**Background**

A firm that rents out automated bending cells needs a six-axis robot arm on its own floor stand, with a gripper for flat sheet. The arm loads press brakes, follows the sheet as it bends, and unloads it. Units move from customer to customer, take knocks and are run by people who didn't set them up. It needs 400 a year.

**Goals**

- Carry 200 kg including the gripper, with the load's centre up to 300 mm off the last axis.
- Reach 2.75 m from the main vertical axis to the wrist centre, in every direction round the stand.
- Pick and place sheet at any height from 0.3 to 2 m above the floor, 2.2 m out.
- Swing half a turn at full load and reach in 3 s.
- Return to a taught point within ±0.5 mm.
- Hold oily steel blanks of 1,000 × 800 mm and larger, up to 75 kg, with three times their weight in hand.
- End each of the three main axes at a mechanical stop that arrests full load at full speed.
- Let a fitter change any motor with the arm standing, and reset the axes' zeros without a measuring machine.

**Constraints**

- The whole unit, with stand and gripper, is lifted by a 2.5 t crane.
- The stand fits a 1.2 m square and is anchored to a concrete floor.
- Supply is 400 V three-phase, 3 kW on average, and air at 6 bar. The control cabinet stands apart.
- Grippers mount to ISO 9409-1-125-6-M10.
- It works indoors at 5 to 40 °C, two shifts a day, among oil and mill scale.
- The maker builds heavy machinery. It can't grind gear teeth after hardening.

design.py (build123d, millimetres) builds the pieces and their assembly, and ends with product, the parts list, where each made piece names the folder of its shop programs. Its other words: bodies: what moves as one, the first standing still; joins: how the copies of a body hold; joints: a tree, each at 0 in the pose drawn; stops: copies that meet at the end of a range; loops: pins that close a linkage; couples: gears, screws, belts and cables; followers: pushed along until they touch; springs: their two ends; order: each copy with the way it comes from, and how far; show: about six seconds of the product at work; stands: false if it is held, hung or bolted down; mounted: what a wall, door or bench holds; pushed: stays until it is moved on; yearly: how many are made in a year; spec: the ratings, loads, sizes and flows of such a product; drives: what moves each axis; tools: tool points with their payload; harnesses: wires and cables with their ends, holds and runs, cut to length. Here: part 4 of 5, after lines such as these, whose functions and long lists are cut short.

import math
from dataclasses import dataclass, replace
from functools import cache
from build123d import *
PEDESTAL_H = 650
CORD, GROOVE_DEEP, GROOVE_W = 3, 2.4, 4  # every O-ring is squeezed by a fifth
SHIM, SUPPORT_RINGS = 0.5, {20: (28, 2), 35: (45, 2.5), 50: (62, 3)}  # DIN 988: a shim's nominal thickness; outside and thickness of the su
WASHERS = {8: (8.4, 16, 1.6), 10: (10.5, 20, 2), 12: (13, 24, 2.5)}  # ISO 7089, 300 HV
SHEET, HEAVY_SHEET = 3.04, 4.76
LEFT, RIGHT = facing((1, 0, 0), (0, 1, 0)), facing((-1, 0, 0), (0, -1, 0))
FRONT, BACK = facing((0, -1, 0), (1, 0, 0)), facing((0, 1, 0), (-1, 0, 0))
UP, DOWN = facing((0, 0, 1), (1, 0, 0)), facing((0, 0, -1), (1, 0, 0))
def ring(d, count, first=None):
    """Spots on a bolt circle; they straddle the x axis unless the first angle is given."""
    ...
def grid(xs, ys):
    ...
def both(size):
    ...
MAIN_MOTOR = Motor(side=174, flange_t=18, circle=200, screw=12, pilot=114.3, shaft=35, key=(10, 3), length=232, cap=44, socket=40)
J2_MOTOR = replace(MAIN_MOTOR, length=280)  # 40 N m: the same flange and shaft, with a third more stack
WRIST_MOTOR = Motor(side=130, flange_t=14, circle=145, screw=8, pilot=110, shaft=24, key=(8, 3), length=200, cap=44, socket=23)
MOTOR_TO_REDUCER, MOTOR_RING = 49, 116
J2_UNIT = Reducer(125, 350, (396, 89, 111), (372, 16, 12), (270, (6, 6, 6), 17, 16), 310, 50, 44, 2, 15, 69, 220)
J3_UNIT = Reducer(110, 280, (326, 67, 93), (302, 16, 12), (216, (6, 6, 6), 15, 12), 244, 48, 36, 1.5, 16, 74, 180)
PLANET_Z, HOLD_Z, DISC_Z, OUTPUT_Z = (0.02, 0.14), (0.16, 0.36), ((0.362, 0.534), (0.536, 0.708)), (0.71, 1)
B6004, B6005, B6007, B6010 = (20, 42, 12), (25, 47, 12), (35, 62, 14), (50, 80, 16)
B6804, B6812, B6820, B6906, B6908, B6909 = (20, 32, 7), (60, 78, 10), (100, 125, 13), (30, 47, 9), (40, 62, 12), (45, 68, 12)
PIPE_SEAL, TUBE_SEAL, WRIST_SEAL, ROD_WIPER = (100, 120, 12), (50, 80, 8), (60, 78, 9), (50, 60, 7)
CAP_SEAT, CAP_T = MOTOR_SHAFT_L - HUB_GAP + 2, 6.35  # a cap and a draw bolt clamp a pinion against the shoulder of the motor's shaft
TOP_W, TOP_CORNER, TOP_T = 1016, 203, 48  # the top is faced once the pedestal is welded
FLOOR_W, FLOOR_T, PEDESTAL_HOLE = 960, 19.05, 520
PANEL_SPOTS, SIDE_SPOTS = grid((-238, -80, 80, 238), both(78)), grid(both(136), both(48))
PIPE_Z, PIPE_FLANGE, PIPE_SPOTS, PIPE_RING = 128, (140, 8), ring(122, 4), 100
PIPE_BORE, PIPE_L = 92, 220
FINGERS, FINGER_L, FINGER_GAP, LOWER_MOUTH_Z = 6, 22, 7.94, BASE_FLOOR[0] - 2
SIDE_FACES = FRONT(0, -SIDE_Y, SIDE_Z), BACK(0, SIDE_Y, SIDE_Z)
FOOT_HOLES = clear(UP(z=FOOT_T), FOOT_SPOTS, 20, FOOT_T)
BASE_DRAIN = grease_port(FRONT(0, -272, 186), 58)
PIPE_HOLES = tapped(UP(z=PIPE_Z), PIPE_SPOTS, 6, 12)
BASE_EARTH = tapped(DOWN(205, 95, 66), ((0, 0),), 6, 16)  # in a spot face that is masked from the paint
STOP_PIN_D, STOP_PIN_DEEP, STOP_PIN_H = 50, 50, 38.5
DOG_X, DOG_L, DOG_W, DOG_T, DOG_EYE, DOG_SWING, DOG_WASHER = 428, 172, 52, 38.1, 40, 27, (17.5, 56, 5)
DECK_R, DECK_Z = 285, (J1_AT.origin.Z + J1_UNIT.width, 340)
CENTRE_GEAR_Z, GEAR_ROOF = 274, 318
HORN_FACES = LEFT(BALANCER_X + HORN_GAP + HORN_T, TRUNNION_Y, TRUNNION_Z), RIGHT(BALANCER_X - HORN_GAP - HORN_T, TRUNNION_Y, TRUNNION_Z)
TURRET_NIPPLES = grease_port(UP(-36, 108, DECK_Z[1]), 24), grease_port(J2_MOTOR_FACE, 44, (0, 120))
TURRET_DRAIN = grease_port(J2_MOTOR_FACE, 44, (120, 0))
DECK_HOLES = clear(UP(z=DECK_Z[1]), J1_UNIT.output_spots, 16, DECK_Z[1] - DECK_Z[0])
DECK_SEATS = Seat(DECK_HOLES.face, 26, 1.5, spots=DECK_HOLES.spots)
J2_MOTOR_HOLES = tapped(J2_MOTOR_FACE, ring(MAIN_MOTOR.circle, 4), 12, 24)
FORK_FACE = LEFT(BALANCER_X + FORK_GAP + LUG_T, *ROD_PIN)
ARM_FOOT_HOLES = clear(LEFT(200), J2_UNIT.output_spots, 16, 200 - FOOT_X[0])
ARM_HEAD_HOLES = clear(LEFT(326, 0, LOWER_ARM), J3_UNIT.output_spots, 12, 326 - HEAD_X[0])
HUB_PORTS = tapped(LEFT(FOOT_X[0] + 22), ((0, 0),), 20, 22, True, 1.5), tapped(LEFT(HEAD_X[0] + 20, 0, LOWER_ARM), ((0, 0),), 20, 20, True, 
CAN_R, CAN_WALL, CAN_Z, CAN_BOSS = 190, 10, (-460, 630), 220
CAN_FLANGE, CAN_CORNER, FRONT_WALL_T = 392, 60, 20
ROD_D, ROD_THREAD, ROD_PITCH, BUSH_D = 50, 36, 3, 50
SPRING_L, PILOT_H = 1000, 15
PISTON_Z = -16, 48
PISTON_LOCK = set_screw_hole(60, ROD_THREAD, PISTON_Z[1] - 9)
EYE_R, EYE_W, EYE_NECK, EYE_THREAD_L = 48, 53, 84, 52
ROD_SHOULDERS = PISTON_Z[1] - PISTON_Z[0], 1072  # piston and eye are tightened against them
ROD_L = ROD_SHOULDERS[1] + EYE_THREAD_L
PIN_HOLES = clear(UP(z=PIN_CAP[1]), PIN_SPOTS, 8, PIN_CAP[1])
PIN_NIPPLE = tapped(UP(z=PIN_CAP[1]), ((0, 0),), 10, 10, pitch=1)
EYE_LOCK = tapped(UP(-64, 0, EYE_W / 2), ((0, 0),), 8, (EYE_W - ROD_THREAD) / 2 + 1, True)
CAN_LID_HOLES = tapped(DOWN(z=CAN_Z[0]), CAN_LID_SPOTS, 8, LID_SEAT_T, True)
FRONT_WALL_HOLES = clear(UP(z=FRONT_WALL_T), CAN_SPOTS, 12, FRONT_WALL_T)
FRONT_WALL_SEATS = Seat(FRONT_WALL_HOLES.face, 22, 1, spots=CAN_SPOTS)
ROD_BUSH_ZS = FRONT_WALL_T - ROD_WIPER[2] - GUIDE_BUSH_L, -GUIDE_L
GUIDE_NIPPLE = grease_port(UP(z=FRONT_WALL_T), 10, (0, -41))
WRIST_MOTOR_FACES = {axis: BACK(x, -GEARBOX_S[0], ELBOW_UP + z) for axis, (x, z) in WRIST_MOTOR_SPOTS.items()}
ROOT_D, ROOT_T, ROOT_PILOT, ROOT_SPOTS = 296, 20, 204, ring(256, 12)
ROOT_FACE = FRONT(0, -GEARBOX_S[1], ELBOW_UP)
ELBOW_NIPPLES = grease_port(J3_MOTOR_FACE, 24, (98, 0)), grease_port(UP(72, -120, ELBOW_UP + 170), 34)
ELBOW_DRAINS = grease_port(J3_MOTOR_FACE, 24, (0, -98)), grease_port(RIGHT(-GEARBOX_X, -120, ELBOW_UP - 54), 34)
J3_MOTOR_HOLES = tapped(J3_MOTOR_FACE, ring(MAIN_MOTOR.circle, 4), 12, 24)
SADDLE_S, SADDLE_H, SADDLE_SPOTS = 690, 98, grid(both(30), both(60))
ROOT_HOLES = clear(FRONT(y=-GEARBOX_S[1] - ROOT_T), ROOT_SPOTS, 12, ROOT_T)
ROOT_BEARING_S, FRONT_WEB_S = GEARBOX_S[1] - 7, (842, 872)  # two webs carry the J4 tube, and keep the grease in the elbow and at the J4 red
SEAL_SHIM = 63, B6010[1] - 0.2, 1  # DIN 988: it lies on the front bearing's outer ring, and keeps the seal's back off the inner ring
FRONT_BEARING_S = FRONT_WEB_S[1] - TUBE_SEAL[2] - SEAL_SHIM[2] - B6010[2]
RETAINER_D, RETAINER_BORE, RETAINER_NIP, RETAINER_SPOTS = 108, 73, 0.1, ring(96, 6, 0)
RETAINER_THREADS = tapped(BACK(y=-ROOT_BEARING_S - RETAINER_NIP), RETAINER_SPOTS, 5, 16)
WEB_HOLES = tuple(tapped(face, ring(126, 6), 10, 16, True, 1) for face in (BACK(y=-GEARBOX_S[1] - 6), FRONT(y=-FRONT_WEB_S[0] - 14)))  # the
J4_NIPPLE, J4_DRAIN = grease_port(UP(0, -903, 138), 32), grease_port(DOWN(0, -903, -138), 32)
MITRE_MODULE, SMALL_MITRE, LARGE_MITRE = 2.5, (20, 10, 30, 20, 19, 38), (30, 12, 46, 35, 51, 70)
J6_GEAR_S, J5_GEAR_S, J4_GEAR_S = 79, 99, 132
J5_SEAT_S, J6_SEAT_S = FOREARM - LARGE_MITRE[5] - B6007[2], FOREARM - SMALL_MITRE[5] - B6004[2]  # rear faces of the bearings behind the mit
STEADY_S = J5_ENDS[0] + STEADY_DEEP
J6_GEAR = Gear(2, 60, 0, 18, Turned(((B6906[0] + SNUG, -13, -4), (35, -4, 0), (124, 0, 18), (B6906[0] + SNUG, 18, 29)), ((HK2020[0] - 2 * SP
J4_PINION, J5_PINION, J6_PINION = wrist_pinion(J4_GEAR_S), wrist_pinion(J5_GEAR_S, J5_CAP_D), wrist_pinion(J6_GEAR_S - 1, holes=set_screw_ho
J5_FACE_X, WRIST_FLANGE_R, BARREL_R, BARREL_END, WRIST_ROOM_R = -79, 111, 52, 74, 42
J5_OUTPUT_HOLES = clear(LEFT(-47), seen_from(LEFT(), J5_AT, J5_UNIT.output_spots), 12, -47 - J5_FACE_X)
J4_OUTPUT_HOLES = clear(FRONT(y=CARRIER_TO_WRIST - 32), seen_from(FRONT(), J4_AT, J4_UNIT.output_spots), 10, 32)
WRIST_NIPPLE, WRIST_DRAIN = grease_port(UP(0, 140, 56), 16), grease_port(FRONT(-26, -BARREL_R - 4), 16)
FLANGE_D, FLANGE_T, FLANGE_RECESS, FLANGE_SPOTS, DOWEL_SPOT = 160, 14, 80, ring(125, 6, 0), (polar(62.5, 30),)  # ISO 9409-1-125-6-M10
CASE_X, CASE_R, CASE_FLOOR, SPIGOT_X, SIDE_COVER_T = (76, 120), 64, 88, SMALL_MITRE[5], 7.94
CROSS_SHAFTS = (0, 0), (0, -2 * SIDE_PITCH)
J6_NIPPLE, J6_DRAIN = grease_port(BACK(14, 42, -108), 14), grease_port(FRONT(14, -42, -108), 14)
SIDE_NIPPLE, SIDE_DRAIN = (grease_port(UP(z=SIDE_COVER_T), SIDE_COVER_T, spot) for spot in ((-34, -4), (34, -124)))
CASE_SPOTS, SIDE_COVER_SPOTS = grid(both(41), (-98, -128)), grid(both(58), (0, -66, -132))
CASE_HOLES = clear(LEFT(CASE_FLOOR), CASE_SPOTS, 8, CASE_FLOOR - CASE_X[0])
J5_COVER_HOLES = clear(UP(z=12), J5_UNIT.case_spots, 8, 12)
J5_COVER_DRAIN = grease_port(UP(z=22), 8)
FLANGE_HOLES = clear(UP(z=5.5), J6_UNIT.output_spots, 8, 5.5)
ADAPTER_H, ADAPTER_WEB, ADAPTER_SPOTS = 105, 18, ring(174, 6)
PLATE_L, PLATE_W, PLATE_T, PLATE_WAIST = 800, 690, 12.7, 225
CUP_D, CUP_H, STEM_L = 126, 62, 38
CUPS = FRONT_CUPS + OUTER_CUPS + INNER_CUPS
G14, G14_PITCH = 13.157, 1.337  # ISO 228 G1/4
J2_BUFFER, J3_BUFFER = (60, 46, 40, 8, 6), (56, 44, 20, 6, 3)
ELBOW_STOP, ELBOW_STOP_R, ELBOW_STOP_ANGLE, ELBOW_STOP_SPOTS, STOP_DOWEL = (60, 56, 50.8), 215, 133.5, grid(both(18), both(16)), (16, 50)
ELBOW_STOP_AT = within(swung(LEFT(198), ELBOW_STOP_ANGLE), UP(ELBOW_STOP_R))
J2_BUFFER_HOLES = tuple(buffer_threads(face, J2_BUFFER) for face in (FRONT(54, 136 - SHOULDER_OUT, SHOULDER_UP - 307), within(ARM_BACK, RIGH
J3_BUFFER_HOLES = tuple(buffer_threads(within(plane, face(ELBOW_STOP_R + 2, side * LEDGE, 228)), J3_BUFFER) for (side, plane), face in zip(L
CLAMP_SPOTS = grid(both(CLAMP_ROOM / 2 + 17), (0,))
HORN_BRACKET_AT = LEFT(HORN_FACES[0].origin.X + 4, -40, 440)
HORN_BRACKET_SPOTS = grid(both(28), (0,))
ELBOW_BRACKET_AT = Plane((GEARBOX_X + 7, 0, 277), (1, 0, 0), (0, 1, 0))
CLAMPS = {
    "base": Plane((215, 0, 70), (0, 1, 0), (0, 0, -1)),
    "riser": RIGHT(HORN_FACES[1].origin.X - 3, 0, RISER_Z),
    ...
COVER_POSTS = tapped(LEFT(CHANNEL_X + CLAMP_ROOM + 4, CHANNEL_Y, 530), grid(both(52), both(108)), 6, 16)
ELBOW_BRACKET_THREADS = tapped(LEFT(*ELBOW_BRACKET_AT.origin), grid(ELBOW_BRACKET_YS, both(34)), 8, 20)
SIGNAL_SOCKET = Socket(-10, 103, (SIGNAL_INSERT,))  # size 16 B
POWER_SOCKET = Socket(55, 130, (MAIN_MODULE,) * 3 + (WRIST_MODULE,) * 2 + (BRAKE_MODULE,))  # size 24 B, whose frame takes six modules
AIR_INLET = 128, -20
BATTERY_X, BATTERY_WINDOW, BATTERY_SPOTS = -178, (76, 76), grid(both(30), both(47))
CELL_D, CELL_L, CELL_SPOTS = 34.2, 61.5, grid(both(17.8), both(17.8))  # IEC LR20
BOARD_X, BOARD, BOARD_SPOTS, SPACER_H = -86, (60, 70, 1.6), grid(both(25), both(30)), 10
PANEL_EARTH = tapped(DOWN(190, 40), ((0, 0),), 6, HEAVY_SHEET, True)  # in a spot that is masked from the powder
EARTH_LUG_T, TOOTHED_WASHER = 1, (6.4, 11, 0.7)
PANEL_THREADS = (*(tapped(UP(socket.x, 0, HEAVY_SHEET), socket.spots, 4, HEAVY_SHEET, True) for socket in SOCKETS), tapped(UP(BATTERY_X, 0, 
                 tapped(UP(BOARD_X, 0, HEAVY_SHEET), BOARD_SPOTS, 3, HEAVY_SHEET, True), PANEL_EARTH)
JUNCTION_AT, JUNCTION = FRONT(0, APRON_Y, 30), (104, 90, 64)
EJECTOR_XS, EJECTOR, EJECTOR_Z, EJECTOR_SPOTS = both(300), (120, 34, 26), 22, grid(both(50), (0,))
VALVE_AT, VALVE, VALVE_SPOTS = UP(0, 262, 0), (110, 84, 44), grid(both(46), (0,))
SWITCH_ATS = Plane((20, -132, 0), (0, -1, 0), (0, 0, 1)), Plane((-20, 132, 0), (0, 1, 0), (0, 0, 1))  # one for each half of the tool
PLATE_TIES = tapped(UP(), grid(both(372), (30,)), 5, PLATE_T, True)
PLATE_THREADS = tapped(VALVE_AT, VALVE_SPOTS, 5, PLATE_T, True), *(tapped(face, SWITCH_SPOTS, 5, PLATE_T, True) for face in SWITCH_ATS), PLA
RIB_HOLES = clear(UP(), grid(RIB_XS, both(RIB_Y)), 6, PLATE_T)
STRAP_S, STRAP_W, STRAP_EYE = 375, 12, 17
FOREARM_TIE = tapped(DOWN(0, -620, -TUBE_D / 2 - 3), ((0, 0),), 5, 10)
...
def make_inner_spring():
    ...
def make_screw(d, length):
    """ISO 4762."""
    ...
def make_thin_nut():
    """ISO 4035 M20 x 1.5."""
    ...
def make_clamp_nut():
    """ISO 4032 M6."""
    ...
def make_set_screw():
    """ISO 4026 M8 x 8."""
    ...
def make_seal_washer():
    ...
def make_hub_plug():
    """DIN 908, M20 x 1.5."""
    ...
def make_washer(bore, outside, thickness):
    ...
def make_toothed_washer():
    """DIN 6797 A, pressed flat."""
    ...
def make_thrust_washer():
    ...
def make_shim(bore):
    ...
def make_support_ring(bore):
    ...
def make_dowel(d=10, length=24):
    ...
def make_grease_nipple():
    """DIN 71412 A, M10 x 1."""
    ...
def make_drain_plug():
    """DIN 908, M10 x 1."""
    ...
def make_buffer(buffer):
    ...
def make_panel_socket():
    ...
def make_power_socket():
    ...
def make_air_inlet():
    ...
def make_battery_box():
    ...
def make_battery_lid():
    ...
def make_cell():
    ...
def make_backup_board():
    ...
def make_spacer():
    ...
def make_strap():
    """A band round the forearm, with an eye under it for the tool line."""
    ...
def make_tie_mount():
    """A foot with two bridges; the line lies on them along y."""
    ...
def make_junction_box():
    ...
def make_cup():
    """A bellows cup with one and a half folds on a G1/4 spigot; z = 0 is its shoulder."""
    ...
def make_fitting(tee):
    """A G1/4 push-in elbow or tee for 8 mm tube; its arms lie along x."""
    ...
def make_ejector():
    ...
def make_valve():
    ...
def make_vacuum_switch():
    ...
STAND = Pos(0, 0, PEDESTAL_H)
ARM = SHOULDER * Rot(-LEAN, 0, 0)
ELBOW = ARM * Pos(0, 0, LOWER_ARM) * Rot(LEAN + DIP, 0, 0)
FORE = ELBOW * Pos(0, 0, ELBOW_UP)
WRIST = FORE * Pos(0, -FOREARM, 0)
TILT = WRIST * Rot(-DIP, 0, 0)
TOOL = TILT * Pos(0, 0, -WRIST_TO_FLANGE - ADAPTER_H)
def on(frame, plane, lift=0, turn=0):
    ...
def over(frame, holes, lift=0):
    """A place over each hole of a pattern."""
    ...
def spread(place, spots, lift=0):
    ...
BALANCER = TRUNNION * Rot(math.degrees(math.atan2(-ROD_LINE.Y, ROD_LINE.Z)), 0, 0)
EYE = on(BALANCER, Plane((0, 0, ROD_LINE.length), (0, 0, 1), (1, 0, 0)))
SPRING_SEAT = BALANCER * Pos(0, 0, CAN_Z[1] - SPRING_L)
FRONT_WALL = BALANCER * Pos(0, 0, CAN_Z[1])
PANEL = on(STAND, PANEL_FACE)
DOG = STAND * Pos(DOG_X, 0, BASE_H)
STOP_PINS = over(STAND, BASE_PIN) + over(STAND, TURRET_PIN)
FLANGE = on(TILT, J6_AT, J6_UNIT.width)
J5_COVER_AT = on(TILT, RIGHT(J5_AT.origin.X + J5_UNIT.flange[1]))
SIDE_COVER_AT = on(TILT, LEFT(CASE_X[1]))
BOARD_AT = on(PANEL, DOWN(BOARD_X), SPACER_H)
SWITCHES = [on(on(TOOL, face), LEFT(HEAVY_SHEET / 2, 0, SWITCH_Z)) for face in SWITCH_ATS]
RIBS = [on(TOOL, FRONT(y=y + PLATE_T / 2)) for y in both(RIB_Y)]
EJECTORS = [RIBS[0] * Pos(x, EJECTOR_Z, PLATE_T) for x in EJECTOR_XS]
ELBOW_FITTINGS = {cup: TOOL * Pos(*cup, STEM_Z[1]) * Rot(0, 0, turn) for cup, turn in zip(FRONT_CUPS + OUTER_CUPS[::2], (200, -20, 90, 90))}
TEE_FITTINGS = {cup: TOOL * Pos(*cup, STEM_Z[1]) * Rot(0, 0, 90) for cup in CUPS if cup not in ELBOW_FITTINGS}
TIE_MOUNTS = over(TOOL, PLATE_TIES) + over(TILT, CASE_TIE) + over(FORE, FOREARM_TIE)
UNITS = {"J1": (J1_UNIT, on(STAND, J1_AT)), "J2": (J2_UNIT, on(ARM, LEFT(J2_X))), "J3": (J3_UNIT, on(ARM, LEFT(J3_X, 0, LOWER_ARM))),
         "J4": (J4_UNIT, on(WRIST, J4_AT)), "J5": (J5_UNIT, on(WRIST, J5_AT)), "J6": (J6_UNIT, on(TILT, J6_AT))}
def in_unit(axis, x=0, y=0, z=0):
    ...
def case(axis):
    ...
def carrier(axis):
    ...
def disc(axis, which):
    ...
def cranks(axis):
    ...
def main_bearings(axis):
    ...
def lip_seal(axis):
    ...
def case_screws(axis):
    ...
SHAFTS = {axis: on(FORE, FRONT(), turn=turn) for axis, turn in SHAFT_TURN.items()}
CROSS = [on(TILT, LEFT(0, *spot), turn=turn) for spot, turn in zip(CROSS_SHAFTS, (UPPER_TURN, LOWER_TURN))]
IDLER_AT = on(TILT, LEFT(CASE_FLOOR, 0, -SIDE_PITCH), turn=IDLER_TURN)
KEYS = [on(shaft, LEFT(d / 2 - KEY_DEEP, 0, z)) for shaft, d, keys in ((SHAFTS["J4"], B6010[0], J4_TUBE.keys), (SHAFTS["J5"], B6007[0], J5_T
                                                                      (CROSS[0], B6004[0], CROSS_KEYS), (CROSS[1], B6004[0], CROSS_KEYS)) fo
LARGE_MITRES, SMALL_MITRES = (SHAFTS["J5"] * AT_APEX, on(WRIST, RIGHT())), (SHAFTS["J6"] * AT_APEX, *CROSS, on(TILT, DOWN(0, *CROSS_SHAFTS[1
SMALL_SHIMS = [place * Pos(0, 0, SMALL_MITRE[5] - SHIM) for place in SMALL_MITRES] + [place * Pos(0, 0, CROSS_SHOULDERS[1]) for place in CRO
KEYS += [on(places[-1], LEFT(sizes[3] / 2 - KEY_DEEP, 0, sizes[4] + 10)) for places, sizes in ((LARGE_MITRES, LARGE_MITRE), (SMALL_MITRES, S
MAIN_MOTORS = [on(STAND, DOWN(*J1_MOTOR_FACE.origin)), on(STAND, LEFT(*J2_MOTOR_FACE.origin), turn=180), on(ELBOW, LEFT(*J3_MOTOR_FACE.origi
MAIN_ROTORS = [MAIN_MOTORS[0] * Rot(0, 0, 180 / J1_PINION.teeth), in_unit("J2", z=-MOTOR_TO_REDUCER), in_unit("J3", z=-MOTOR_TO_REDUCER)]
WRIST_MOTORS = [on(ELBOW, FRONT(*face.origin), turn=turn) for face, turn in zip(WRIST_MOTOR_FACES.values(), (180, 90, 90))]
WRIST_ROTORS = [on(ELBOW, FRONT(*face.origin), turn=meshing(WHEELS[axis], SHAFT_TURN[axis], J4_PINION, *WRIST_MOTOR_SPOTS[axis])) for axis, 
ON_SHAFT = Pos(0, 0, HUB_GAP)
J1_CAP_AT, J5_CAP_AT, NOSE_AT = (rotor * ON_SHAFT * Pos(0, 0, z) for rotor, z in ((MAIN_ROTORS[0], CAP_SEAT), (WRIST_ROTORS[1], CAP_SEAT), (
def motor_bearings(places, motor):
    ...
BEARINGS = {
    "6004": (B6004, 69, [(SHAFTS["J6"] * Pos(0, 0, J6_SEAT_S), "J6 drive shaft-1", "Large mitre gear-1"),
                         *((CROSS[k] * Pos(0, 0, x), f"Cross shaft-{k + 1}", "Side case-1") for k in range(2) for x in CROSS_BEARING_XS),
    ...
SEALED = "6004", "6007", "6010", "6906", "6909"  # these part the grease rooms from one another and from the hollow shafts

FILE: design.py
# One ring on each shaft slides in its seat, so that neither heat nor the sum of lengths loads the balls
SLIDING_RINGS = ("Bearing 6004 outer ring-3", "Bearing 6004 outer ring-5", "Bearing 6005 outer ring-1", "Bearing 6010 inner ring-2", "Bearing 6804 outer ring-1",
                 "Bearing 6812 inner ring-1", "Bearing 6820 inner ring-1", "Bearing 6906 outer ring-1", "Bearing 6908 outer ring-1")


def rings(size, make):
    return [place * make(BEARINGS[size][0]) for place, _, _ in BEARINGS[size][2]]


CLAMP_BODY = {"base": "base", "deck": "turret", "horn": "turret", "arm foot": "lower arm", "arm head": "lower arm", "elbow": "upper arm", "riser": "turret", "tie": "turret"}
FRAME_OF = {"base": STAND, "turret": STAND, "lower arm": ARM, "upper arm": ELBOW}
CLAMP_AT = {name: on(FRAME_OF[CLAMP_BODY[name]], face) for name, face in CLAMPS.items()}
ON_BRACKETS = "horn", "elbow"
CLAMP_NUTS = [place for name in ON_BRACKETS for place in spread(on(CLAMP_AT[name], DOWN()), CLAMP_SPOTS, HEAVY_SHEET)]
CLAMP_COPY, LINER_COPY = ({name: f"{piece}-{k}" for k, name in enumerate(CLAMPS, 1)} for piece in ("Trunk clamp", "Clamp liner"))
EARTH_STUDS = over(STAND, BASE_EARTH, EARTH_LUG_T) + over(PANEL, PANEL_EARTH, EARTH_LUG_T)

# Grease ports: the body, and the place
NIPPLES = [(body, place) for body, frame, ports in (
    ("turret", STAND, TURRET_NIPPLES), ("upper arm", ELBOW, ELBOW_NIPPLES), ("upper arm", FORE, (J4_NIPPLE,)), ("wrist", WRIST, (WRIST_NIPPLE,)), ("tilt", TILT, (J6_NIPPLE,)), ("tilt", SIDE_COVER_AT, (SIDE_NIPPLE,)),
    *(("turret", on(STAND, face), (PIN_NIPPLE,)) for face in HORN_FACES), ("lower arm", on(ARM, FORK_FACE), (PIN_NIPPLE,)), ("balancer", FRONT_WALL, (GUIDE_NIPPLE,))) for port in ports for place in over(frame, port)]
DRAINS = [(body, place) for body, frame, ports in (
    ("base", STAND, (BASE_DRAIN,)), ("turret", STAND, (TURRET_DRAIN,)), ("upper arm", ELBOW, ELBOW_DRAINS), ("upper arm", FORE, (J4_DRAIN,)), ("wrist", WRIST, (WRIST_DRAIN,)),
    ("tilt", J5_COVER_AT, (J5_COVER_DRAIN,)), ("tilt", TILT, (J6_DRAIN,)), ("tilt", SIDE_COVER_AT, (SIDE_DRAIN,))) for port in ports for place in over(frame, port)]

# Static seals: the body, the ring's bore, and its place
O_RINGS = {
    "Pipe O-ring": ("base", PIPE_RING, on(STAND, UP(z=PIPE_Z), -GROOVE_DEEP / 2)),
    "Forearm O-ring": ("upper arm", ROOT_PILOT, on(ELBOW, ROOT_FACE, -GROOVE_DEEP / 2)),
    "Spigot O-ring": ("tilt", B6812[0], on(TILT, LEFT(CASE_X[0], *CROSS_SHAFTS[1]), -GROOVE_DEEP / 2)),
}
for (axis, (unit, _)), case_body, carrier_body in zip(UNITS.items(), ("base", "turret", "upper arm", "upper arm", "tilt", "tilt"), ("turret", "lower arm", "lower arm", "wrist", "wrist", "tool")):
    O_RINGS[f"{axis} case O-ring"] = case_body, unit.case_ring[0], in_unit(axis, z=unit.case_ring[1])
    O_RINGS[f"{axis} carrier O-ring"] = carrier_body, unit.face_ring, in_unit(axis, z=unit.width - GROOVE_DEEP / 2)


def o_ring(name):
    _, bore, place = O_RINGS[name]
    return place * make_o_ring(bore)


# Set screws, each with its tip on the shaft: the body, and the place
SET_SCREWS = [(body, on(frame, hole.face, 9 - hole.depth)) for body, frame, hole in (
    ("J6 rotor", WRIST_ROTORS[2] * ON_SHAFT, *J6_PINION.holes), ("balancer rod", SPRING_SEAT, *PISTON_LOCK), ("balancer rod", EYE, EYE_LOCK))]

# Socket cap screws, class 12.9; these, the set screws and the nuts go in with thread locker. The body, thread, length and places:
SCREWS = {
    "Base bolt": ("base", 20, 65, over(STAND, FOOT_HOLES)),
    "Pipe screw": ("base", 6, 16, over(STAND, PIPE_HOLES, PIPE_FLANGE[1])),
    "J1 case screw": ("base", 16, 55, case_screws("J1")),
    "Dog screw": ("base", 16, 25, [DOG * Pos(0, 0, STOP_PIN_H + DOG_WASHER[2])]),
    "Panel screw": ("base", 6, 16, spread(PANEL, PANEL_SPOTS, HEAVY_SHEET)),
    "Base cover screw": ("base", 6, 16, [place for face in SIDE_FACES for place in spread(on(STAND, face), SIDE_SPOTS, SHEET)]),
    "Base earth screw": ("base", 6, 12, [EARTH_STUDS[0] * Pos(0, 0, TOOTHED_WASHER[2])]),
    "Panel earth screw": ("base", 6, 10, [EARTH_STUDS[1] * Pos(0, 0, TOOTHED_WASHER[2])]),
    "Socket screw": ("base", 4, 8, [place for holes in PANEL_THREADS[:3] for place in over(PANEL, holes, 4)]),  # they end inside the panel, as the base's rim lies behind those of the power socket
    "Battery lid screw": ("base", 4, 12, [PANEL * Pos(BATTERY_X, 0, HEAVY_SHEET + CELL_L - 33)]),
    "Board screw": ("base", 3, 16, spread(BOARD_AT, BOARD_SPOTS, BOARD[2])),
    "J1 output screw": ("turret", 16, 100, over(STAND, DECK_HOLES, -DECK_SEATS.depth)),
    "J1 draw bolt": ("J1 rotor", 8, 25, [J1_CAP_AT * Pos(0, 0, CAP_T)]),
    "J1 motor screw": ("turret", 12, 35, spread(MAIN_MOTORS[0] * Rot(180, 0, 0), ring(MAIN_MOTOR.circle, 4), MAIN_MOTOR.flange_t)),
    "J2 case screw": ("turret", 12, 40, case_screws("J2")),
    "J2 motor screw": ("turret", 12, 35, over(STAND, J2_MOTOR_HOLES, MAIN_MOTOR.flange_t)),
    "J2 draw bolt": ("J2 rotor", 8, 65, [in_unit("J2", z=layer(J2_UNIT, HOLD_Z)[1] - 1)]),
    "Trunnion screw": ("turret", 8, 25, [place for face in HORN_FACES for place in over(on(STAND, face), PIN_HOLES)]),
    "Horn bracket screw": ("turret", 10, 20, spread(on(STAND, HORN_BRACKET_AT), HORN_BRACKET_SPOTS, HEAVY_SHEET)),
    "J2 buffer screw": ("turret", 8, 20, [place for holes in J2_BUFFER_HOLES for place in over(STAND, holes, J2_BUFFER[4])]),
    "J3 buffer screw": ("lower arm", 6, 16, [place for holes in J3_BUFFER_HOLES for place in over(ARM, holes, J3_BUFFER[4])]),
    "J2 output screw": ("lower arm", 16, 120, over(ARM, ARM_FOOT_HOLES)),
    "J3 output screw": ("lower arm", 12, 90, over(ARM, ARM_HEAD_HOLES)),
    "Rod pin screw": ("lower arm", 8, 25, over(on(ARM, FORK_FACE), PIN_HOLES)),
    "Arm cover screw": ("lower arm", 6, 16, over(ARM, COVER_POSTS, SHEET)),
    "Front wall screw": ("balancer", 12, 45, over(FRONT_WALL, FRONT_WALL_HOLES, -FRONT_WALL_SEATS.depth)),
    "Can lid screw": ("balancer", 8, 16, over(BALANCER, CAN_LID_HOLES, SHEET)),
    "J3 case screw": ("upper arm", 12, 50, case_screws("J3")),
    "J3 motor screw": ("upper arm", 12, 35, over(ELBOW, J3_MOTOR_HOLES, MAIN_MOTOR.flange_t)),
    "J3 draw bolt": ("J3 rotor", 8, 60, [in_unit("J3", z=layer(J3_UNIT, HOLD_Z)[1] - 1)]),
    "J4 draw bolt": ("J4 rotor", 8, 70, [NOSE_AT]),
    "J5 draw bolt": ("J5 rotor", 8, 25, [J5_CAP_AT * Pos(0, 0, CAP_T)]),
    "Wrist motor screw": ("upper arm", 8, 25, [place for face in WRIST_MOTOR_FACES.values() for place in spread(on(ELBOW, face), ring(WRIST_MOTOR.circle, 4), WRIST_MOTOR.flange_t)]),
    "Forearm screw": ("upper arm", 12, 45, over(FORE, ROOT_HOLES, WASHERS[12][2])),
    "Retainer screw": ("upper arm", 5, 16, over(FORE, RETAINER_THREADS, RETAINER_NIP + HEAVY_SHEET)),
    "J4 case screw": ("upper arm", 10, 50, case_screws("J4")),
    "Elbow stop screw": ("upper arm", 10, 70, spread(on(ELBOW, ELBOW_STOP_AT), ELBOW_STOP_SPOTS, ELBOW_STOP[2])),
    "Elbow bracket screw": ("upper arm", 8, 20, over(ELBOW, ELBOW_BRACKET_THREADS, HEAVY_SHEET)),
    "Dress bracket screw": ("upper arm", 8, 20, spread(FORE * Pos(0, -SADDLE_S, SADDLE_H), SADDLE_SPOTS, HEAVY_SHEET)),
    "Junction screw": ("upper arm", 8, 20, spread(on(ELBOW, JUNCTION_AT), grid(both(66), (0,)), 5)),
    "J4 output screw": ("wrist", 10, 50, over(WRIST, J4_OUTPUT_HOLES, WASHERS[10][2])),
    "J5 output screw": ("wrist", 12, 50, over(WRIST, J5_OUTPUT_HOLES)),
    "J5 case screw": ("tilt", 8, 45, over(J5_COVER_AT, J5_COVER_HOLES, WASHERS[8][2])),
    "J6 case screw": ("tilt", 10, 45, case_screws("J6")),
    "Side case screw": ("tilt", 8, 25, over(TILT, CASE_HOLES, 1)),
    "Side cover screw": ("tilt", 5, 20, spread(SIDE_COVER_AT, SIDE_COVER_SPOTS, SIDE_COVER_T)),
    "Flange screw": ("tool", 8, 20, over(FLANGE, FLANGE_HOLES)),
    "Adapter screw": ("tool", 10, 30, spread(FLANGE, FLANGE_SPOTS, FLANGE_T + ADAPTER_WEB)),
    "Tool plate screw": ("tool", 10, 30, spread(on(TOOL, DOWN()), ADAPTER_SPOTS, PLATE_T)),
    "Rib screw": ("tool", 6, 25, spread(on(TOOL, DOWN()), RIB_HOLES.spots, PLATE_T)),
    "Ejector screw": ("tool", 5, 35, [place for ejector in EJECTORS for place in spread(ejector, EJECTOR_SPOTS, EJECTOR[2])]),
    "Valve screw": ("tool", 5, 16, [place for holes, lift in zip(PLATE_THREADS, (8, HEAVY_SHEET, HEAVY_SHEET)) for place in over(TOOL, holes, lift)]),
    "Plate tie screw": ("tool", 5, 10, over(TOOL, PLATE_TIES, 3)),
    "Forearm tie screw": ("upper arm", 5, 10, over(FORE, FOREARM_TIE, 3)),
    "Case tie screw": ("tilt", 5, 10, over(TILT, CASE_TIE, 3)),
    "Switch screw": ("tool", 3, 12, [place for switch in SWITCHES for place in spread(on(switch, DOWN()), grid(both(10), (0,)), HEAVY_SHEET)]),
    **{f"{name.capitalize()} clamp screw": (CLAMP_BODY[name], 6, 16 if name in ON_BRACKETS else 12, spread(CLAMP_AT[name], CLAMP_SPOTS, SHEET)) for name in CLAMPS},
}


def screws(name):
    _, d, length, places = SCREWS[name]
    return [place * make_screw(d, length) for place in places]

# On aluminium the screws that carry the arm stand on hardened washers: 210 MPa at their full preload
WASHED = {"Forearm washer": "Forearm screw", "J4 output washer": "J4 output screw", "J5 output washer": "J5 output screw", "J5 case washer": "J5 case screw"}


def washers(name):
    _, d, _, places = SCREWS[WASHED[name]]
    return [place * Pos(0, 0, -WASHERS[d][2]) * make_washer(*WASHERS[d]) for place in places]


if __name__ == "__main__":
    assembly = Compound(children=[
        Pos(0, 0, 0) * make_pedestal_foot(),  # Pedestal foot-1
        Pos(0, 0, FLOOR_T) * make_pedestal_column(),  # Pedestal column-1
        Pos(0, 0, PEDESTAL_H - TOP_T) * make_pedestal_top(),  # Pedestal top-1
        STAND * make_base(),  # Base-1
        STAND * Pos(0, 0, PIPE_Z) * make_cable_pipe(),  # Cable pipe-1
        *[on(STAND, face) * make_cable_mouth() for face in (UP(z=PIPE_Z + PIPE_L), DOWN(z=LOWER_MOUTH_Z))],  # Cable mouth
        *[on(STAND, face) * make_base_cover() for face in SIDE_FACES],  # Base cover
        PANEL * make_connector_panel(),  # Connector panel-1
        PANEL * Pos(SIGNAL_SOCKET.x, 0, HEAVY_SHEET) * make_panel_socket(),  # Panel socket-1
        PANEL * Pos(POWER_SOCKET.x, 0, HEAVY_SHEET) * make_power_socket(),  # Power socket-1
        PANEL * Pos(*AIR_INLET, HEAVY_SHEET) * make_air_inlet(),  # Air inlet-1
        PANEL * Pos(*AIR_INLET, -10) * make_thin_nut(),  # Air inlet nut-1
        PANEL * Pos(BATTERY_X, 0, HEAVY_SHEET) * make_battery_box(),  # Battery box-1
        *[place * make_cell() for place in spread(PANEL * Pos(BATTERY_X, 0), CELL_SPOTS, HEAVY_SHEET - 37)],  # Cell
        PANEL * Pos(BATTERY_X, 0, HEAVY_SHEET + CELL_L - 37) * make_battery_lid(),  # Battery lid-1
        *[place * make_spacer() for place in spread(BOARD_AT, BOARD_SPOTS, -SPACER_H)],  # Spacer
        BOARD_AT * make_backup_board(),  # Backup board-1
        STAND * make_turret(),  # Turret-1
        STAND * Pos(0, 0, CENTRE_GEAR_Z) * make_centre_gear(),  # Centre gear-1
        STAND * Pos(0, 0, DECK_Z[1] - PIPE_SEAL[2] - 2) * make_seal(PIPE_SEAL),  # Pipe seal-1
        MAIN_ROTORS[0] * ON_SHAFT * make_j1_pinion(),  # J1 pinion-1
        J1_CAP_AT * make_j1_pinion_cap(),  # J1 pinion cap-1
        *[place * make_stop_pin() for place in STOP_PINS],  # Stop pin
        DOG * Pos(0, 0, 0.2) * make_stop_dog(),  # Stop dog-1
        DOG * Pos(0, 0, STOP_PIN_H) * make_washer(*DOG_WASHER),  # Dog washer-1
        *[on(STAND, holes.face) * make_buffer(J2_BUFFER) for holes in J2_BUFFER_HOLES],  # J2 buffer
        *[on(ARM, holes.face) * make_buffer(J3_BUFFER) for holes in J3_BUFFER_HOLES],  # J3 buffer
        on(STAND, HORN_BRACKET_AT) * make_horn_bracket(),  # Horn bracket-1
        ARM * make_lower_arm(),  # Lower arm-1
        on(ARM, COVER_POSTS.face) * make_arm_cover(),  # Arm cover-1
        BALANCER * make_balancer_can(),  # Balancer can-1
        on(BALANCER, CAN_LID_HOLES.face) * make_can_lid(),  # Can lid-1
        FRONT_WALL * make_front_wall(),  # Front wall-1
        *[FRONT_WALL * Pos(0, 0, z) * make_rod_bush() for z in ROD_BUSH_ZS],  # Rod bush
        on(FRONT_WALL, DOWN(z=FRONT_WALL_T)) * make_seal(ROD_WIPER),  # Rod wiper-1
        *[on(BALANCER, face) * make_trunnion_bush() for face in (LEFT(CAN_BOSS), RIGHT(-CAN_BOSS))],  # Trunnion bush
        *[on(STAND, face) * make_trunnion_pin() for face in HORN_FACES],  # Trunnion pin
        SPRING_SEAT * make_piston(),  # Piston-1
        SPRING_SEAT * make_outer_spring(),  # Outer spring-1
        SPRING_SEAT * Pos(0, 0, PILOT_H) * make_inner_spring(),  # Inner spring-1
        SPRING_SEAT * Pos(0, 0, PISTON_Z[0]) * make_balancer_rod(),  # Balancer rod-1
        EYE * make_rod_eye(),  # Rod eye-1
        EYE * make_eye_bush(),  # Eye bush-1
        on(ARM, FORK_FACE) * make_rod_pin(),  # Rod pin-1
        ELBOW * make_elbow_housing(),  # Elbow housing-1
        on(ELBOW, ELBOW_STOP_AT) * make_elbow_stop(),  # Elbow stop-1
        on(ELBOW, ELBOW_STOP_AT, -STOP_DOWEL[1] / 2) * make_dowel(*STOP_DOWEL),  # Stop dowel-1
        on(ELBOW, ELBOW_BRACKET_AT) * make_elbow_bracket(),  # Elbow bracket-1
        on(ELBOW, JUNCTION_AT) * make_junction_box(),  # Junction box-1
        FORE * make_forearm(),  # Forearm-1
        FORE * Pos(0, -SADDLE_S, SADDLE_H) * make_dress_bracket(),  # Dress bracket-1
        WRIST_ROTORS[0] * ON_SHAFT * make_j4_pinion(),  # J4 pinion-1
        NOSE_AT * make_pinion_nose(),  # Pinion nose-1
        WRIST_ROTORS[1] * ON_SHAFT * make_j5_pinion(),  # J5 pinion-1
        J5_CAP_AT * make_j5_pinion_cap(),  # J5 pinion cap-1
        WRIST_ROTORS[2] * ON_SHAFT * make_j6_pinion(),  # J6 pinion-1
        SHAFTS["J4"] * Pos(0, 0, J4_GEAR_S) * make_j4_gear(),  # J4 gear-1
        SHAFTS["J5"] * Pos(0, 0, J5_GEAR_S) * make_j5_gear(),  # J5 gear-1
        SHAFTS["J6"] * Pos(0, 0, J6_GEAR_S) * make_j6_gear(),  # J6 gear-1
        SHAFTS["J4"] * make_j4_drive_tube(),  # J4 drive tube-1
        SHAFTS["J5"] * make_j5_drive_tube(),  # J5 drive tube-1
        SHAFTS["J6"] * make_j6_drive_shaft(),  # J6 drive shaft-1
        SHAFTS["J6"] * Pos(0, 0, J6_GEAR_S + J6_GEAR.end + 0.1) * make_thrust_washer(),  # Thrust washer-1
        *[place * make_key() for place in KEYS],  # Key
        SHAFTS["J4"] * Pos(0, 0, ROOT_BEARING_S + B6010[2]) * make_support_ring(B6010[0]),  # J4 support ring-1
        on(SHAFTS["J5"], DOWN(z=J5_SEAT_S)) * make_support_ring(B6007[0]),  # J5 support ring-1
        on(SHAFTS["J6"], DOWN(z=J6_SEAT_S)) * make_support_ring(B6004[0]),  # J6 support ring-1
        SHAFTS["J5"] * Pos(0, 0, STEADY_S) * make_needle_bearing(),  # Needle bearing-1
        on(FORE, RETAINER_THREADS.face, RETAINER_NIP) * make_bearing_retainer(),  # Bearing retainer-1
        SHAFTS["J4"] * Pos(0, 0, FRONT_BEARING_S + B6010[2]) * make_washer(*SEAL_SHIM),  # Seal shim-1
        on(FORE, BACK(y=-FRONT_WEB_S[1])) * make_seal(TUBE_SEAL),  # Tube seal-1
        *[place * make_drain_plug() for holes in WEB_HOLES for place in over(FORE, holes)],  # Web plug
        WRIST * make_wrist_body(),  # Wrist body-1
        on(WRIST, BACK()) * make_quill(),  # Quill-1
        on(WRIST, LEFT(BARREL_END - WRIST_SEAL[2])) * make_seal(WRIST_SEAL),  # Wrist seal-1
        *[place * make_mitre_gear(LARGE_MITRE) for place in LARGE_MITRES],  # Large mitre gear
        *[place * make_mitre_gear(SMALL_MITRE) for place in SMALL_MITRES],  # Small mitre gear
        *[place * Pos(0, 0, LARGE_MITRE[5] - SHIM) * make_shim(LARGE_MITRE[3]) for place in LARGE_MITRES],  # Large shim
        *[place * make_shim(SMALL_MITRE[3]) for place in SMALL_SHIMS],  # Small shim
        TILT * make_tilt_housing(),  # Tilt housing-1
        J5_COVER_AT * make_j5_cover(),  # J5 cover-1
        TILT * make_side_case(),  # Side case-1
        on(TILT, RIGHT(CASE_X[0])) * make_seal_sleeve(),  # Seal sleeve-1
        SIDE_COVER_AT * make_side_cover(),  # Side cover-1
        *[place * make_cross_shaft() for place in CROSS],  # Cross shaft
        *[place * Pos(0, 0, CASE_FLOOR) * make_side_gear() for place in CROSS],  # Side gear
        IDLER_AT * make_idler_stud(),  # Idler stud-1
        IDLER_AT * Pos(0, 0, 3) * make_idler_gear(),  # Idler gear-1
        FLANGE * make_tool_flange(),  # Tool flange-1
        FLANGE * Pos(*DOWEL_SPOT[0], 4) * make_dowel(),  # Dowel-1
        TOOL * make_tool_adapter(),  # Tool adapter-1
        TOOL * make_tool_plate(),  # Tool plate-1
        *[place * make_tool_rib() for place in RIBS],  # Tool rib
        *[place * make_cup_stem() for place in spread(TOOL, CUPS)],  # Cup stem
        *[place * make_thin_nut() for place in spread(TOOL, CUPS)],  # Stem nut
        *[place * make_cup() for place in spread(TOOL, CUPS, -PLATE_T - STEM_L)],  # Cup
        *[place * make_fitting(False) for place in ELBOW_FITTINGS.values()],  # Elbow fitting
        *[place * make_fitting(True) for place in TEE_FITTINGS.values()],  # Tee fitting
        *[place * make_ejector() for place in EJECTORS],  # Ejector
        on(TOOL, VALVE_AT) * make_valve(),  # Valve-1
        *[on(TOOL, face) * make_switch_post() for face in SWITCH_ATS],  # Switch post
        *[place * make_vacuum_switch() for place in SWITCHES],  # Vacuum switch
        *[place * make_trunk_clamp() for place in CLAMP_AT.values()],  # Trunk clamp
        *[place * make_clamp_liner() for place in CLAMP_AT.values()],  # Clamp liner
        *[place * make_toothed_washer() for place in EARTH_STUDS],  # Toothed washer
        on(FORE, FRONT(y=-STRAP_S)) * make_strap(),  # Strap-1
        *[place * make_tie_mount() for place in TIE_MOUNTS],  # Tie mount
        *[place * make_grease_nipple() for _, place in NIPPLES],  # Grease nipple
        *[place * make_drain_plug() for _, place in DRAINS],  # Drain plug
        *[on(ARM, port.face) * make_hub_plug() for port in HUB_PORTS],  # Hub plug
        *[place * make_set_screw() for _, place in SET_SCREWS],  # Set screw
        *[place * make_clamp_nut() for place in CLAMP_NUTS],  # Clamp nut
        *[place * make_seal_washer() for place in over(TILT, CASE_HOLES)],  # Seal washer
        *washers("Forearm washer"),  # Forearm washer
        *washers("J4 output washer"),  # J4 output washer
        *washers("J5 output washer"),  # J5 output washer
        *washers("J5 case washer"),  # J5 case washer
        *[place * Pos(0, 0, -GROOVE_DEEP / 2) * make_o_ring(MOTOR_RING) for place in MAIN_MOTORS + WRIST_MOTORS],  # Motor O-ring
        *[place * make_motor_frame(MAIN_MOTOR) for place in MAIN_MOTORS[::2]],  # Main motor frame
        *[place * make_motor_stator(MAIN_MOTOR) for place in MAIN_MOTORS[::2]],  # Main motor stator
        *[place * make_motor_rotor(MAIN_MOTOR) for place in MAIN_ROTORS[::2]],  # Main motor rotor
        *[place * make_motor_brake(MAIN_MOTOR) for place in MAIN_MOTORS[::2]],  # Main motor brake
        *[place * make_motor_encoder(MAIN_MOTOR) for place in MAIN_MOTORS[::2]],  # Main motor encoder
        *[place * make_motor_cap(MAIN_MOTOR) for place in MAIN_MOTORS[::2]],  # Main motor cap
        *motor_bearings(MAIN_MOTORS[::2], MAIN_MOTOR),  # Main motor bearing
        MAIN_MOTORS[1] * make_motor_frame(J2_MOTOR),  # Shoulder motor frame-1
        MAIN_MOTORS[1] * make_motor_stator(J2_MOTOR),  # Shoulder motor stator-1
        MAIN_ROTORS[1] * make_motor_rotor(J2_MOTOR),  # Shoulder motor rotor-1
        MAIN_MOTORS[1] * make_motor_brake(J2_MOTOR),  # Shoulder motor brake-1
        MAIN_MOTORS[1] * make_motor_encoder(J2_MOTOR),  # Shoulder motor encoder-1
        MAIN_MOTORS[1] * make_motor_cap(J2_MOTOR),  # Shoulder motor cap-1
        *motor_bearings(MAIN_MOTORS[1:2], J2_MOTOR),  # Shoulder motor bearing
        *[place * make_motor_frame(WRIST_MOTOR) for place in WRIST_MOTORS],  # Wrist motor frame
        *[place * make_motor_stator(WRIST_MOTOR) for place in WRIST_MOTORS],  # Wrist motor stator
        *[place * make_motor_rotor(WRIST_MOTOR) for place in WRIST_ROTORS],  # Wrist motor rotor
        *[place * make_motor_brake(WRIST_MOTOR) for place in WRIST_MOTORS],  # Wrist motor brake
        *[place * make_motor_encoder(WRIST_MOTOR) for place in WRIST_MOTORS],  # Wrist motor encoder
        *[place * make_motor_cap(WRIST_MOTOR) for place in WRIST_MOTORS],  # Wrist motor cap
        *motor_bearings(WRIST_MOTORS, WRIST_MOTOR),  # Wrist motor bearing
        case("J1"),  # J1 reducer case-1
        carrier("J1"),  # J1 carrier-1
        disc("J1", 0),  # J1 first disc-1
        disc("J1", 1),  # J1 second disc-1
        *cranks("J1"),  # J1 crankshaft
        *main_bearings("J1"),  # J1 main bearing
        lip_seal("J1"),  # J1 lip seal-1
        in_unit("J1") * make_j1_input_gear(),  # J1 input gear-1
        case("J2"),  # J2 reducer case-1
        carrier("J2"),  # J2 carrier-1
        disc("J2", 0),  # J2 first disc-1
        disc("J2", 1),  # J2 second disc-1
        *cranks("J2"),  # J2 crankshaft
        *main_bearings("J2"),  # J2 main bearing
        lip_seal("J2"),  # J2 lip seal-1
        in_unit("J2") * make_j2_input_gear(),  # J2 input gear-1
        case("J3"),  # J3 reducer case-1
        carrier("J3"),  # J3 carrier-1
        disc("J3", 0),  # J3 first disc-1
        disc("J3", 1),  # J3 second disc-1
        *cranks("J3"),  # J3 crankshaft
        *main_bearings("J3"),  # J3 main bearing
        lip_seal("J3"),  # J3 lip seal-1
        in_unit("J3") * make_j3_input_gear(),  # J3 input gear-1
        case("J4"),  # J4 reducer case-1
        carrier("J4"),  # J4 carrier-1
        disc("J4", 0),  # J4 first disc-1
        disc("J4", 1),  # J4 second disc-1
        *cranks("J4"),  # J4 crankshaft
        *main_bearings("J4"),  # J4 main bearing
        lip_seal("J4"),  # J4 lip seal-1
        in_unit("J4") * make_j4_input_gear(),  # J4 input gear-1
        case("J5"),  # J5 reducer case-1
        carrier("J5"),  # J5 carrier-1
        disc("J5", 0),  # J5 first disc-1
        disc("J5", 1),  # J5 second disc-1
        *cranks("J5"),  # J5 crankshaft
        *main_bearings("J5"),  # J5 main bearing
        lip_seal("J5"),  # J5 lip seal-1
        in_unit("J5") * make_j5_input_gear(),  # J5 input gear-1
        case("J6"),  # J6 reducer case-1
        carrier("J6"),  # J6 carrier-1
        disc("J6", 0),  # J6 first disc-1
        disc("J6", 1),  # J6 second disc-1
        *cranks("J6"),  # J6 crankshaft
        *main_bearings("J6"),  # J6 main bearing
        lip_seal("J6"),  # J6 lip seal-1
        in_unit("J6") * make_j6_input_gear(),  # J6 input gear-1
        *rings("6004", make_inner_ring),  # Bearing 6004 inner ring
        *rings("6004", make_outer_ring),  # Bearing 6004 outer ring
        *rings("6005", make_inner_ring),  # Bearing 6005 inner ring
        *rings("6005", make_outer_ring),  # Bearing 6005 outer ring
        *rings("6007", make_inner_ring),  # Bearing 6007 inner ring
        *rings("6007", make_outer_ring),  # Bearing 6007 outer ring
        *rings("6010", make_inner_ring),  # Bearing 6010 inner ring
        *rings("6010", make_outer_ring),  # Bearing 6010 outer ring
        *rings("6804", make_inner_ring),  # Bearing 6804 inner ring
        *rings("6804", make_outer_ring),  # Bearing 6804 outer ring
        *rings("6812", make_inner_ring),  # Bearing 6812 inner ring
        *rings("6812", make_outer_ring),  # Bearing 6812 outer ring
        *rings("6820", make_inner_ring),  # Bearing 6820 inner ring
        *rings("6820", make_outer_ring),  # Bearing 6820 outer ring
        *rings("6906", make_inner_ring),  # Bearing 6906 inner ring
        *rings("6906", make_outer_ring),  # Bearing 6906 outer ring
        *rings("6908", make_inner_ring),  # Bearing 6908 inner ring
        *rings("6908", make_outer_ring),  # Bearing 6908 outer ring
        *rings("6909", make_inner_ring),  # Bearing 6909 inner ring
        *rings("6909", make_outer_ring),  # Bearing 6909 outer ring
        *screws("Base bolt"),  # Base bolt
        *screws("Pipe screw"),  # Pipe screw
        *screws("J1 case screw"),  # J1 case screw
        *screws("Dog screw"),  # Dog screw
        *screws("Panel screw"),  # Panel screw
        *screws("Base cover screw"),  # Base cover screw
        *screws("Base earth screw"),  # Base earth screw

        *screws("Panel earth screw"),  # Panel earth screw
        *screws("Socket screw"),  # Socket screw
        *screws("Battery lid screw"),  # Battery lid screw
        *screws("Board screw"),  # Board screw
        *screws("J1 output screw"),  # J1 output screw
        *screws("J1 draw bolt"),  # J1 draw bolt
        *screws("J1 motor screw"),  # J1 motor screw
        *screws("J2 case screw"),  # J2 case screw
        *screws("J2 motor screw"),  # J2 motor screw
        *screws("J2 draw bolt"),  # J2 draw bolt
        *screws("Trunnion screw"),  # Trunnion screw
        *screws("Horn bracket screw"),  # Horn bracket screw
        *screws("J2 buffer screw"),  # J2 buffer screw
        *screws("J3 buffer screw"),  # J3 buffer screw
        *screws("J2 output screw"),  # J2 output screw
        *screws("J3 output screw"),  # J3 output screw
        *screws("Rod pin screw"),  # Rod pin screw
        *screws("Arm cover screw"),  # Arm cover screw
        *screws("Front wall screw"),  # Front wall screw
        *screws("Can lid screw"),  # Can lid screw
        *screws("J3 case screw"),  # J3 case screw
        *screws("J3 motor screw"),  # J3 motor screw
        *screws("J3 draw bolt"),  # J3 draw bolt
        *screws("J4 draw bolt"),  # J4 draw bolt
        *screws("J5 draw bolt"),  # J5 draw bolt
        *screws("Wrist motor screw"),  # Wrist motor screw
        *screws("Forearm screw"),  # Forearm screw
        *screws("Retainer screw"),  # Retainer screw
        *screws("J4 case screw"),  # J4 case screw
        *screws("Elbow stop screw"),  # Elbow stop screw
        *screws("Elbow bracket screw"),  # Elbow bracket screw
        *screws("Dress bracket screw"),  # Dress bracket screw
        *screws("Junction screw"),  # Junction screw
        *screws("J4 output screw"),  # J4 output screw
        *screws("J5 output screw"),  # J5 output screw
        *screws("J5 case screw"),  # J5 case screw
        *screws("J6 case screw"),  # J6 case screw
        *screws("Side case screw"),  # Side case screw
        *screws("Side cover screw"),  # Side cover screw
        *screws("Flange screw"),  # Flange screw
        *screws("Adapter screw"),  # Adapter screw
        *screws("Tool plate screw"),  # Tool plate screw
        *screws("Rib screw"),  # Rib screw
        *screws("Ejector screw"),  # Ejector screw
        *screws("Valve screw"),  # Valve screw
        *screws("Plate tie screw"),  # Plate tie screw
        *screws("Forearm tie screw"),  # Forearm tie screw
        *screws("Case tie screw"),  # Case tie screw
        *screws("Switch screw"),  # Switch screw
        *screws("Base clamp screw"),  # Base clamp screw
        *screws("Deck clamp screw"),  # Deck clamp screw
        *screws("Horn clamp screw"),  # Horn clamp screw
        *screws("Arm foot clamp screw"),  # Arm foot clamp screw
        *screws("Arm head clamp screw"),  # Arm head clamp screw
        *screws("Elbow clamp screw"),  # Elbow clamp screw
        *screws("Riser clamp screw"),  # Riser clamp screw
        *screws("Tie clamp screw"),  # Tie clamp screw
        o_ring("Pipe O-ring"),  # Pipe O-ring-1
        o_ring("Forearm O-ring"),  # Forearm O-ring-1
        o_ring("Spigot O-ring"),  # Spigot O-ring-1
        o_ring("J1 case O-ring"),  # J1 case O-ring-1
        o_ring("J1 carrier O-ring"),  # J1 carrier O-ring-1
        o_ring("J2 case O-ring"),  # J2 case O-ring-1
        o_ring("J2 carrier O-ring"),  # J2 carrier O-ring-1
        o_ring("J3 case O-ring"),  # J3 case O-ring-1
        o_ring("J3 carrier O-ring"),  # J3 carrier O-ring-1
        o_ring("J4 case O-ring"),  # J4 case O-ring-1
        o_ring("J4 carrier O-ring"),  # J4 carrier O-ring-1
        o_ring("J5 case O-ring"),  # J5 case O-ring-1
        o_ring("J5 carrier O-ring"),  # J5 carrier O-ring-1
        o_ring("J6 case O-ring"),  # J6 case O-ring-1
        o_ring("J6 carrier O-ring"),  # J6 carrier O-ring-1
    ])


# ================================================================== the product
def copies(name, *numbers):
    return [f"{name}-{k}" for k in numbers]


def every(name, count=0):
    return copies(name, *range(1, 1 + (count or len(SCREWS[WASHED.get(name, name)][3]))))


def motor_parts(axis):
    """The copies of a motor that stand still, and its rotor."""
    size, k = {"J1": ("Main", 1), "J2": ("Shoulder", 1), "J3": ("Main", 2)}.get(axis, ("Wrist", int(axis[1]) - 3))
    return [f"{size} motor {part}-{k}" for part in ("frame", "stator", "brake", "encoder", "cap")] + copies(f"{size} motor bearing", 2 * k - 1, 2 * k), f"{size} motor rotor-{k}"


def motor_case(axis):
    return [*(part for part in motor_parts(axis)[0] if axis < "J5" or "bearing" not in part), f"Motor O-ring-{axis[1]}"]


def case_parts(axis):
    return [f"{axis} reducer case-1", f"{axis} lip seal-1", *every(f"{axis} main bearing", 2)]


def reducer_parts(axis):
    return [*case_parts(axis), f"{axis} carrier-1", f"{axis} first disc-1", f"{axis} second disc-1", *every(f"{axis} crankshaft", 3), f"{axis} input gear-1"]


def thread(male, d, pitch, start, end, spot=(0, 0)):
    return {"male": male, "d": d, "pitch": pitch, "from": [*spot, start], "to": [*spot, end]}


def made(material, finish, *names):
    return {name: {"folder": name.lower().replace(" ", "_"), "material": material, "finish": finish} for name in names}


def bought(what, material, finish, grams, *threads):
    return {"bought": what, "material": material, "finish": finish, "grams": grams, **({"threads": list(threads)} if threads else {})}


YELLOW, BASE_GREY, PEDESTAL_GREY, BLACK = "#f5c800 paint", "#4d4e4b paint", "#2c2e33 paint", "#1b1b1d paint"
PITCH = {8: 1.25, 10: 1.5, 12: 1.75, 16: 2}
PIECES = {
    **made("mild steel S235", PEDESTAL_GREY, "Pedestal foot", "Pedestal column", "Pedestal top", "Dress bracket"),
    **made("ductile iron", BASE_GREY, "Base"),
    **made("mild steel S235", BASE_GREY, "Base cover", "Connector panel"),
    **made("ductile iron", YELLOW, "Turret", "Lower arm"),
    **made("cast iron", YELLOW, "Balancer can", "Front wall"),
    **made("aluminium A356", YELLOW, "Elbow housing", "Forearm", "Wrist body", "Tilt housing", "Side case"),  # the foundry delivers them heat treated to T6
    **made("aluminium 6061-T6", YELLOW, "J5 cover", "Side cover"),
    **made("mild steel S235", YELLOW, "Horn bracket", "Arm cover", "Can lid", "Elbow stop", "Elbow bracket", "Trunk clamp"),
    **made("rubber NBR", "black rubber", "Clamp liner"),
    **made("ductile iron", YELLOW, "Rod eye"),
    **made("steel C45", "blackened steel", "Trunnion pin", "Rod pin", "Tool flange", "Cable pipe", "Piston", "Stop pin"),
    **made("structural steel S355", "blackened steel", "Stop dog"),
    **made("steel C45", "chrome", "Balancer rod"),
    **made("steel C45", "steel", "Quill", "Idler stud", "J4 drive tube", "J5 drive tube", "J6 drive shaft", "Cross shaft", "Pinion nose", "Seal sleeve"),
    **made("structural steel S355", "steel", "J1 pinion cap", "J5 pinion cap", "Bearing retainer"),
    **made("acetal (POM)", "black plastic", "Cable mouth"),
    **made("case-hardening steel 16MnCr5", "steel", "Centre gear", "J1 pinion", "J4 pinion", "J5 pinion", "J6 pinion", "J4 gear", "J5 gear", "J6 gear", "Side gear", "Idler gear"),
    **made("phosphor bronze", "bronze", "Rod bush", "Trunnion bush", "Eye bush"),
    **made("spring steel", "blackened steel", "Outer spring", "Inner spring"),
    **made("aluminium 6061-T6", "#d2641a paint", "Tool adapter"),
    **made("aluminium 6061-T6", "aluminium", "Tool plate", "Tool rib", "Cup stem"),
    **made("structural steel S355", "zinc steel", "Switch post"),
    **made("FR4", "green plastic", "Backup board"),
    "Panel socket": bought("heavy-duty bulkhead socket, size 16 B, with 72-pole crimp insert, pins 10 A 250 V for 0.14 to 2.5 mm2", "aluminium", "grey paint", 260),  # for the signals
    "Power socket": bought("heavy-duty bulkhead socket, size 24 B, with a six-module frame, its PE terminals, and crimp pins: three modules 4 x 40 A 830 V for 6 mm2, "
                           "two modules 6 x 16 A 500 V for 1.5 mm2, one module 12 x 10 A 250 V for 0.75 mm2", "aluminium", "grey paint", 390),
    "Air inlet": bought("push-in bulkhead union M20 x 1.5 for 8 mm tube", "brass", "nickel", 50, thread(True, 20, 1.5, 0, -22)),
    "Air inlet nut": {"bought": "ISO4035 M20x1.5"},
    "Stem nut": {"bought": "ISO4035 M20x1.5"},
    "Battery box": bought("panel battery holder 4 x D, 6 V, with lid and leads", "ABS", "black plastic", 120, thread(False, 4, 0.7, CELL_L - 37, CELL_L - 49)),
    "Battery lid": bought("panel battery holder 4 x D, 6 V, with lid and leads", "ABS", "black plastic", 24),
    "Cell": bought("alkaline cell LR20 (D), 1.5 V", "steel", "nickel", 140),
    "Spacer": bought("spacer sleeve 3.2 x 6 x 10", "brass", "nickel", 1.7),
    "Junction box": bought("junction box IP67 with M12 sockets and 8 mm air unions", "aluminium", "dark grey paint", 650),
    "Pipe seal": bought("sprung lip seal for grease, NBR, bore 100, outside 120, 12 wide", "rubber NBR", "black rubber", 60),
    "Wrist seal": bought("sprung lip seal for grease, NBR, bore 60, outside 78, 9 wide", "rubber NBR", "black rubber", 28),
    "Tube seal": bought("sprung lip seal for grease, NBR, bore 50, outside 80, 8 wide", "rubber NBR", "black rubber", 36),
    "Rod wiper": bought("metal-cased rod wiper, NBR, bore 50, outside 60, 7 wide", "rubber NBR", "black rubber", 14),
    "Motor O-ring": {"bought": f"ORING {MOTOR_RING}x{CORD}"},
    **{name: {"bought": f"ORING {bore}x{CORD}"} for name, (_, bore, _) in O_RINGS.items()},
    "Seal washer": bought("bonded seal washer for M8, 8.7 x 14 x 1", "steel", "zinc steel", 0.6),
    "Toothed washer": bought("toothed lock washer DIN6797 A 6.4", "spring steel", "zinc steel", 0.3),
    "Set screw": {"bought": "ISO4026 M8x8"},
    "Clamp nut": {"bought": "ISO4032 M6"},
    "Hub plug": bought("screw plug DIN908 M20x1.5, with sealant on its thread", "steel", "blackened steel", 42, thread(True, 20, 1.5, 0, -14)),
    "Strap": {**bought("double-loop cable tie 12 x 700", "PA6", "black plastic", 15), "flexible": True},
    "Tie mount": bought("screw-down cable tie mount 14 x 36, for M5", "PA6", "black plastic", 3.5),
    "J2 buffer": bought("polyurethane block buffer 60 x 46 x 40, 92 Shore A, bonded to a steel back, for two M8", "polyurethane", "black rubber", 220),
    "J3 buffer": bought("polyurethane block buffer 56 x 44 x 20, 92 Shore A, bonded to a steel back, for two M6", "polyurethane", "black rubber", 100),
    "Dog washer": bought("extra large washer ISO7094 16, 17.5 x 56 x 5", "steel", "blackened steel", 87),
    "Stop dowel": {"bought": "ISO2338 16x50"},
    "Key": bought("parallel key DIN6885 A 6 x 6 x 14", "steel C45", "steel", 3.6),
    "Large mitre gear": bought("stock mitre gear, module 2.5, 30 teeth, carburised, bore 35 with keyway", "steel", "steel", 650),  # the supplier finishes bore, keyway and bearing recess to order
    "Small mitre gear": bought("stock mitre gear, module 2.5, 20 teeth, carburised, bore 20 with keyway", "steel", "steel", 150),
    "Needle bearing": bought("drawn cup needle bearing HK2020 2RS, 20 x 26 x 20, greased", "bearing steel", "steel", 24),
    "Thrust washer": bought("hardened thrust washer 30 x 35 x 1.8", "steel", "steel", 3.6),
    "Large shim": bought("shim ring DIN988 35 x 45 x 0.5", "steel", "steel", 2.4),  # the fitter picks 0.3 to 0.7, by the backlash
    "Small shim": bought("shim ring DIN988 20 x 28 x 0.5", "steel", "steel", 1.2),
    "Seal shim": bought("shim ring DIN988 63 x 80 x 1", "steel", "steel", 15),
    "J4 support ring": bought("hardened support ring DIN988 S 50 x 62 x 3", "steel", "steel", 25),
    "J5 support ring": bought("hardened support ring DIN988 S 35 x 45 x 2.5", "steel", "steel", 12),
    "J6 support ring": bought("hardened support ring DIN988 S 20 x 28 x 2", "steel", "steel", 4.7),
    **{name: {"bought": f"ISO7089 M{SCREWS[screw][1]}", "finish": "blackened steel"} for name, screw in WASHED.items()},
    "Dowel": {"bought": "ISO2338 10x24"},
    "Cup": bought("bellows suction cup 125 mm, 1.5 folds, G1/4 male, for oily sheet", "rubber NBR", "#1431b8 plastic", 170, thread(True, G14, G14_PITCH, 0, 9)),
    "Elbow fitting": bought("push-in elbow G1/4, 8 mm tube, swivelling", "brass", "nickel", 30, thread(True, G14, G14_PITCH, 0, -8)),
    "Tee fitting": bought("push-in tee G1/4, 8 mm tube, swivelling", "brass", "nickel", 38, thread(True, G14, G14_PITCH, 0, -8)),
    "Ejector": bought("vacuum ejector with check valve and silencer; 8 mm supply, blow-off and two vacuum ports; a 4 mm gauge port at each end, one plugged", "aluminium", "aluminium", 300),
    "Valve": bought("block of four 2/2 solenoid valves, normally closed, 24 V 4 x 2 W, with 8 mm ports, M12 hub and two M8 inputs", "aluminium", "dark grey paint", 720),
    "Vacuum switch": bought("vacuum switch 0 to -1 bar, 24 V, with display", "ABS", "light grey plastic", 45, *(thread(False, 3, 0.5, 0, 8, (x, 0)) for x in both(10))),
    "Grease nipple": bought("grease nipple DIN71412 A M10x1", "steel", "zinc steel", 6, thread(True, 10, 1, 0, -5.5)),
    **dict.fromkeys(("Drain plug", "Web plug"), bought("screw plug DIN908 M10x1, with sealant on its thread", "steel", "blackened steel", 7, thread(True, 10, 1, 0, -8))),
    **{name: {"bought": f"ISO4762 M{d}x{length}", "finish": "blackened steel"} for name, (_, d, length, _) in SCREWS.items()},
}
PIECES["Balancer rod"]["threads"] = [thread(True, ROD_THREAD, ROD_PITCH, 0, ROD_SHOULDERS[0]), thread(True, ROD_THREAD, ROD_PITCH, ROD_SHOULDERS[1], ROD_L)]
PIECES["Piston"]["threads"] = [thread(False, ROD_THREAD, ROD_PITCH, *PISTON_Z)]
PIECES["Rod eye"]["threads"] = [{"male": False, "d": ROD_THREAD, "pitch": ROD_PITCH, "from": [-EYE_NECK, 0, 0], "to": [-BUSH_D / 2, 0, 0]}]
for size, ((bore, outside, width), grams, _) in BEARINGS.items():
    for part, share in (("inner", 0.3), ("outer", 0.7)):
        PIECES[f"Bearing {size} {part} ring"] = bought(f"ball bearing {size}{' 2RS' * (size in SEALED)} C3, {bore} x {outside} x {width}", "bearing steel", "steel", round(share * grams))
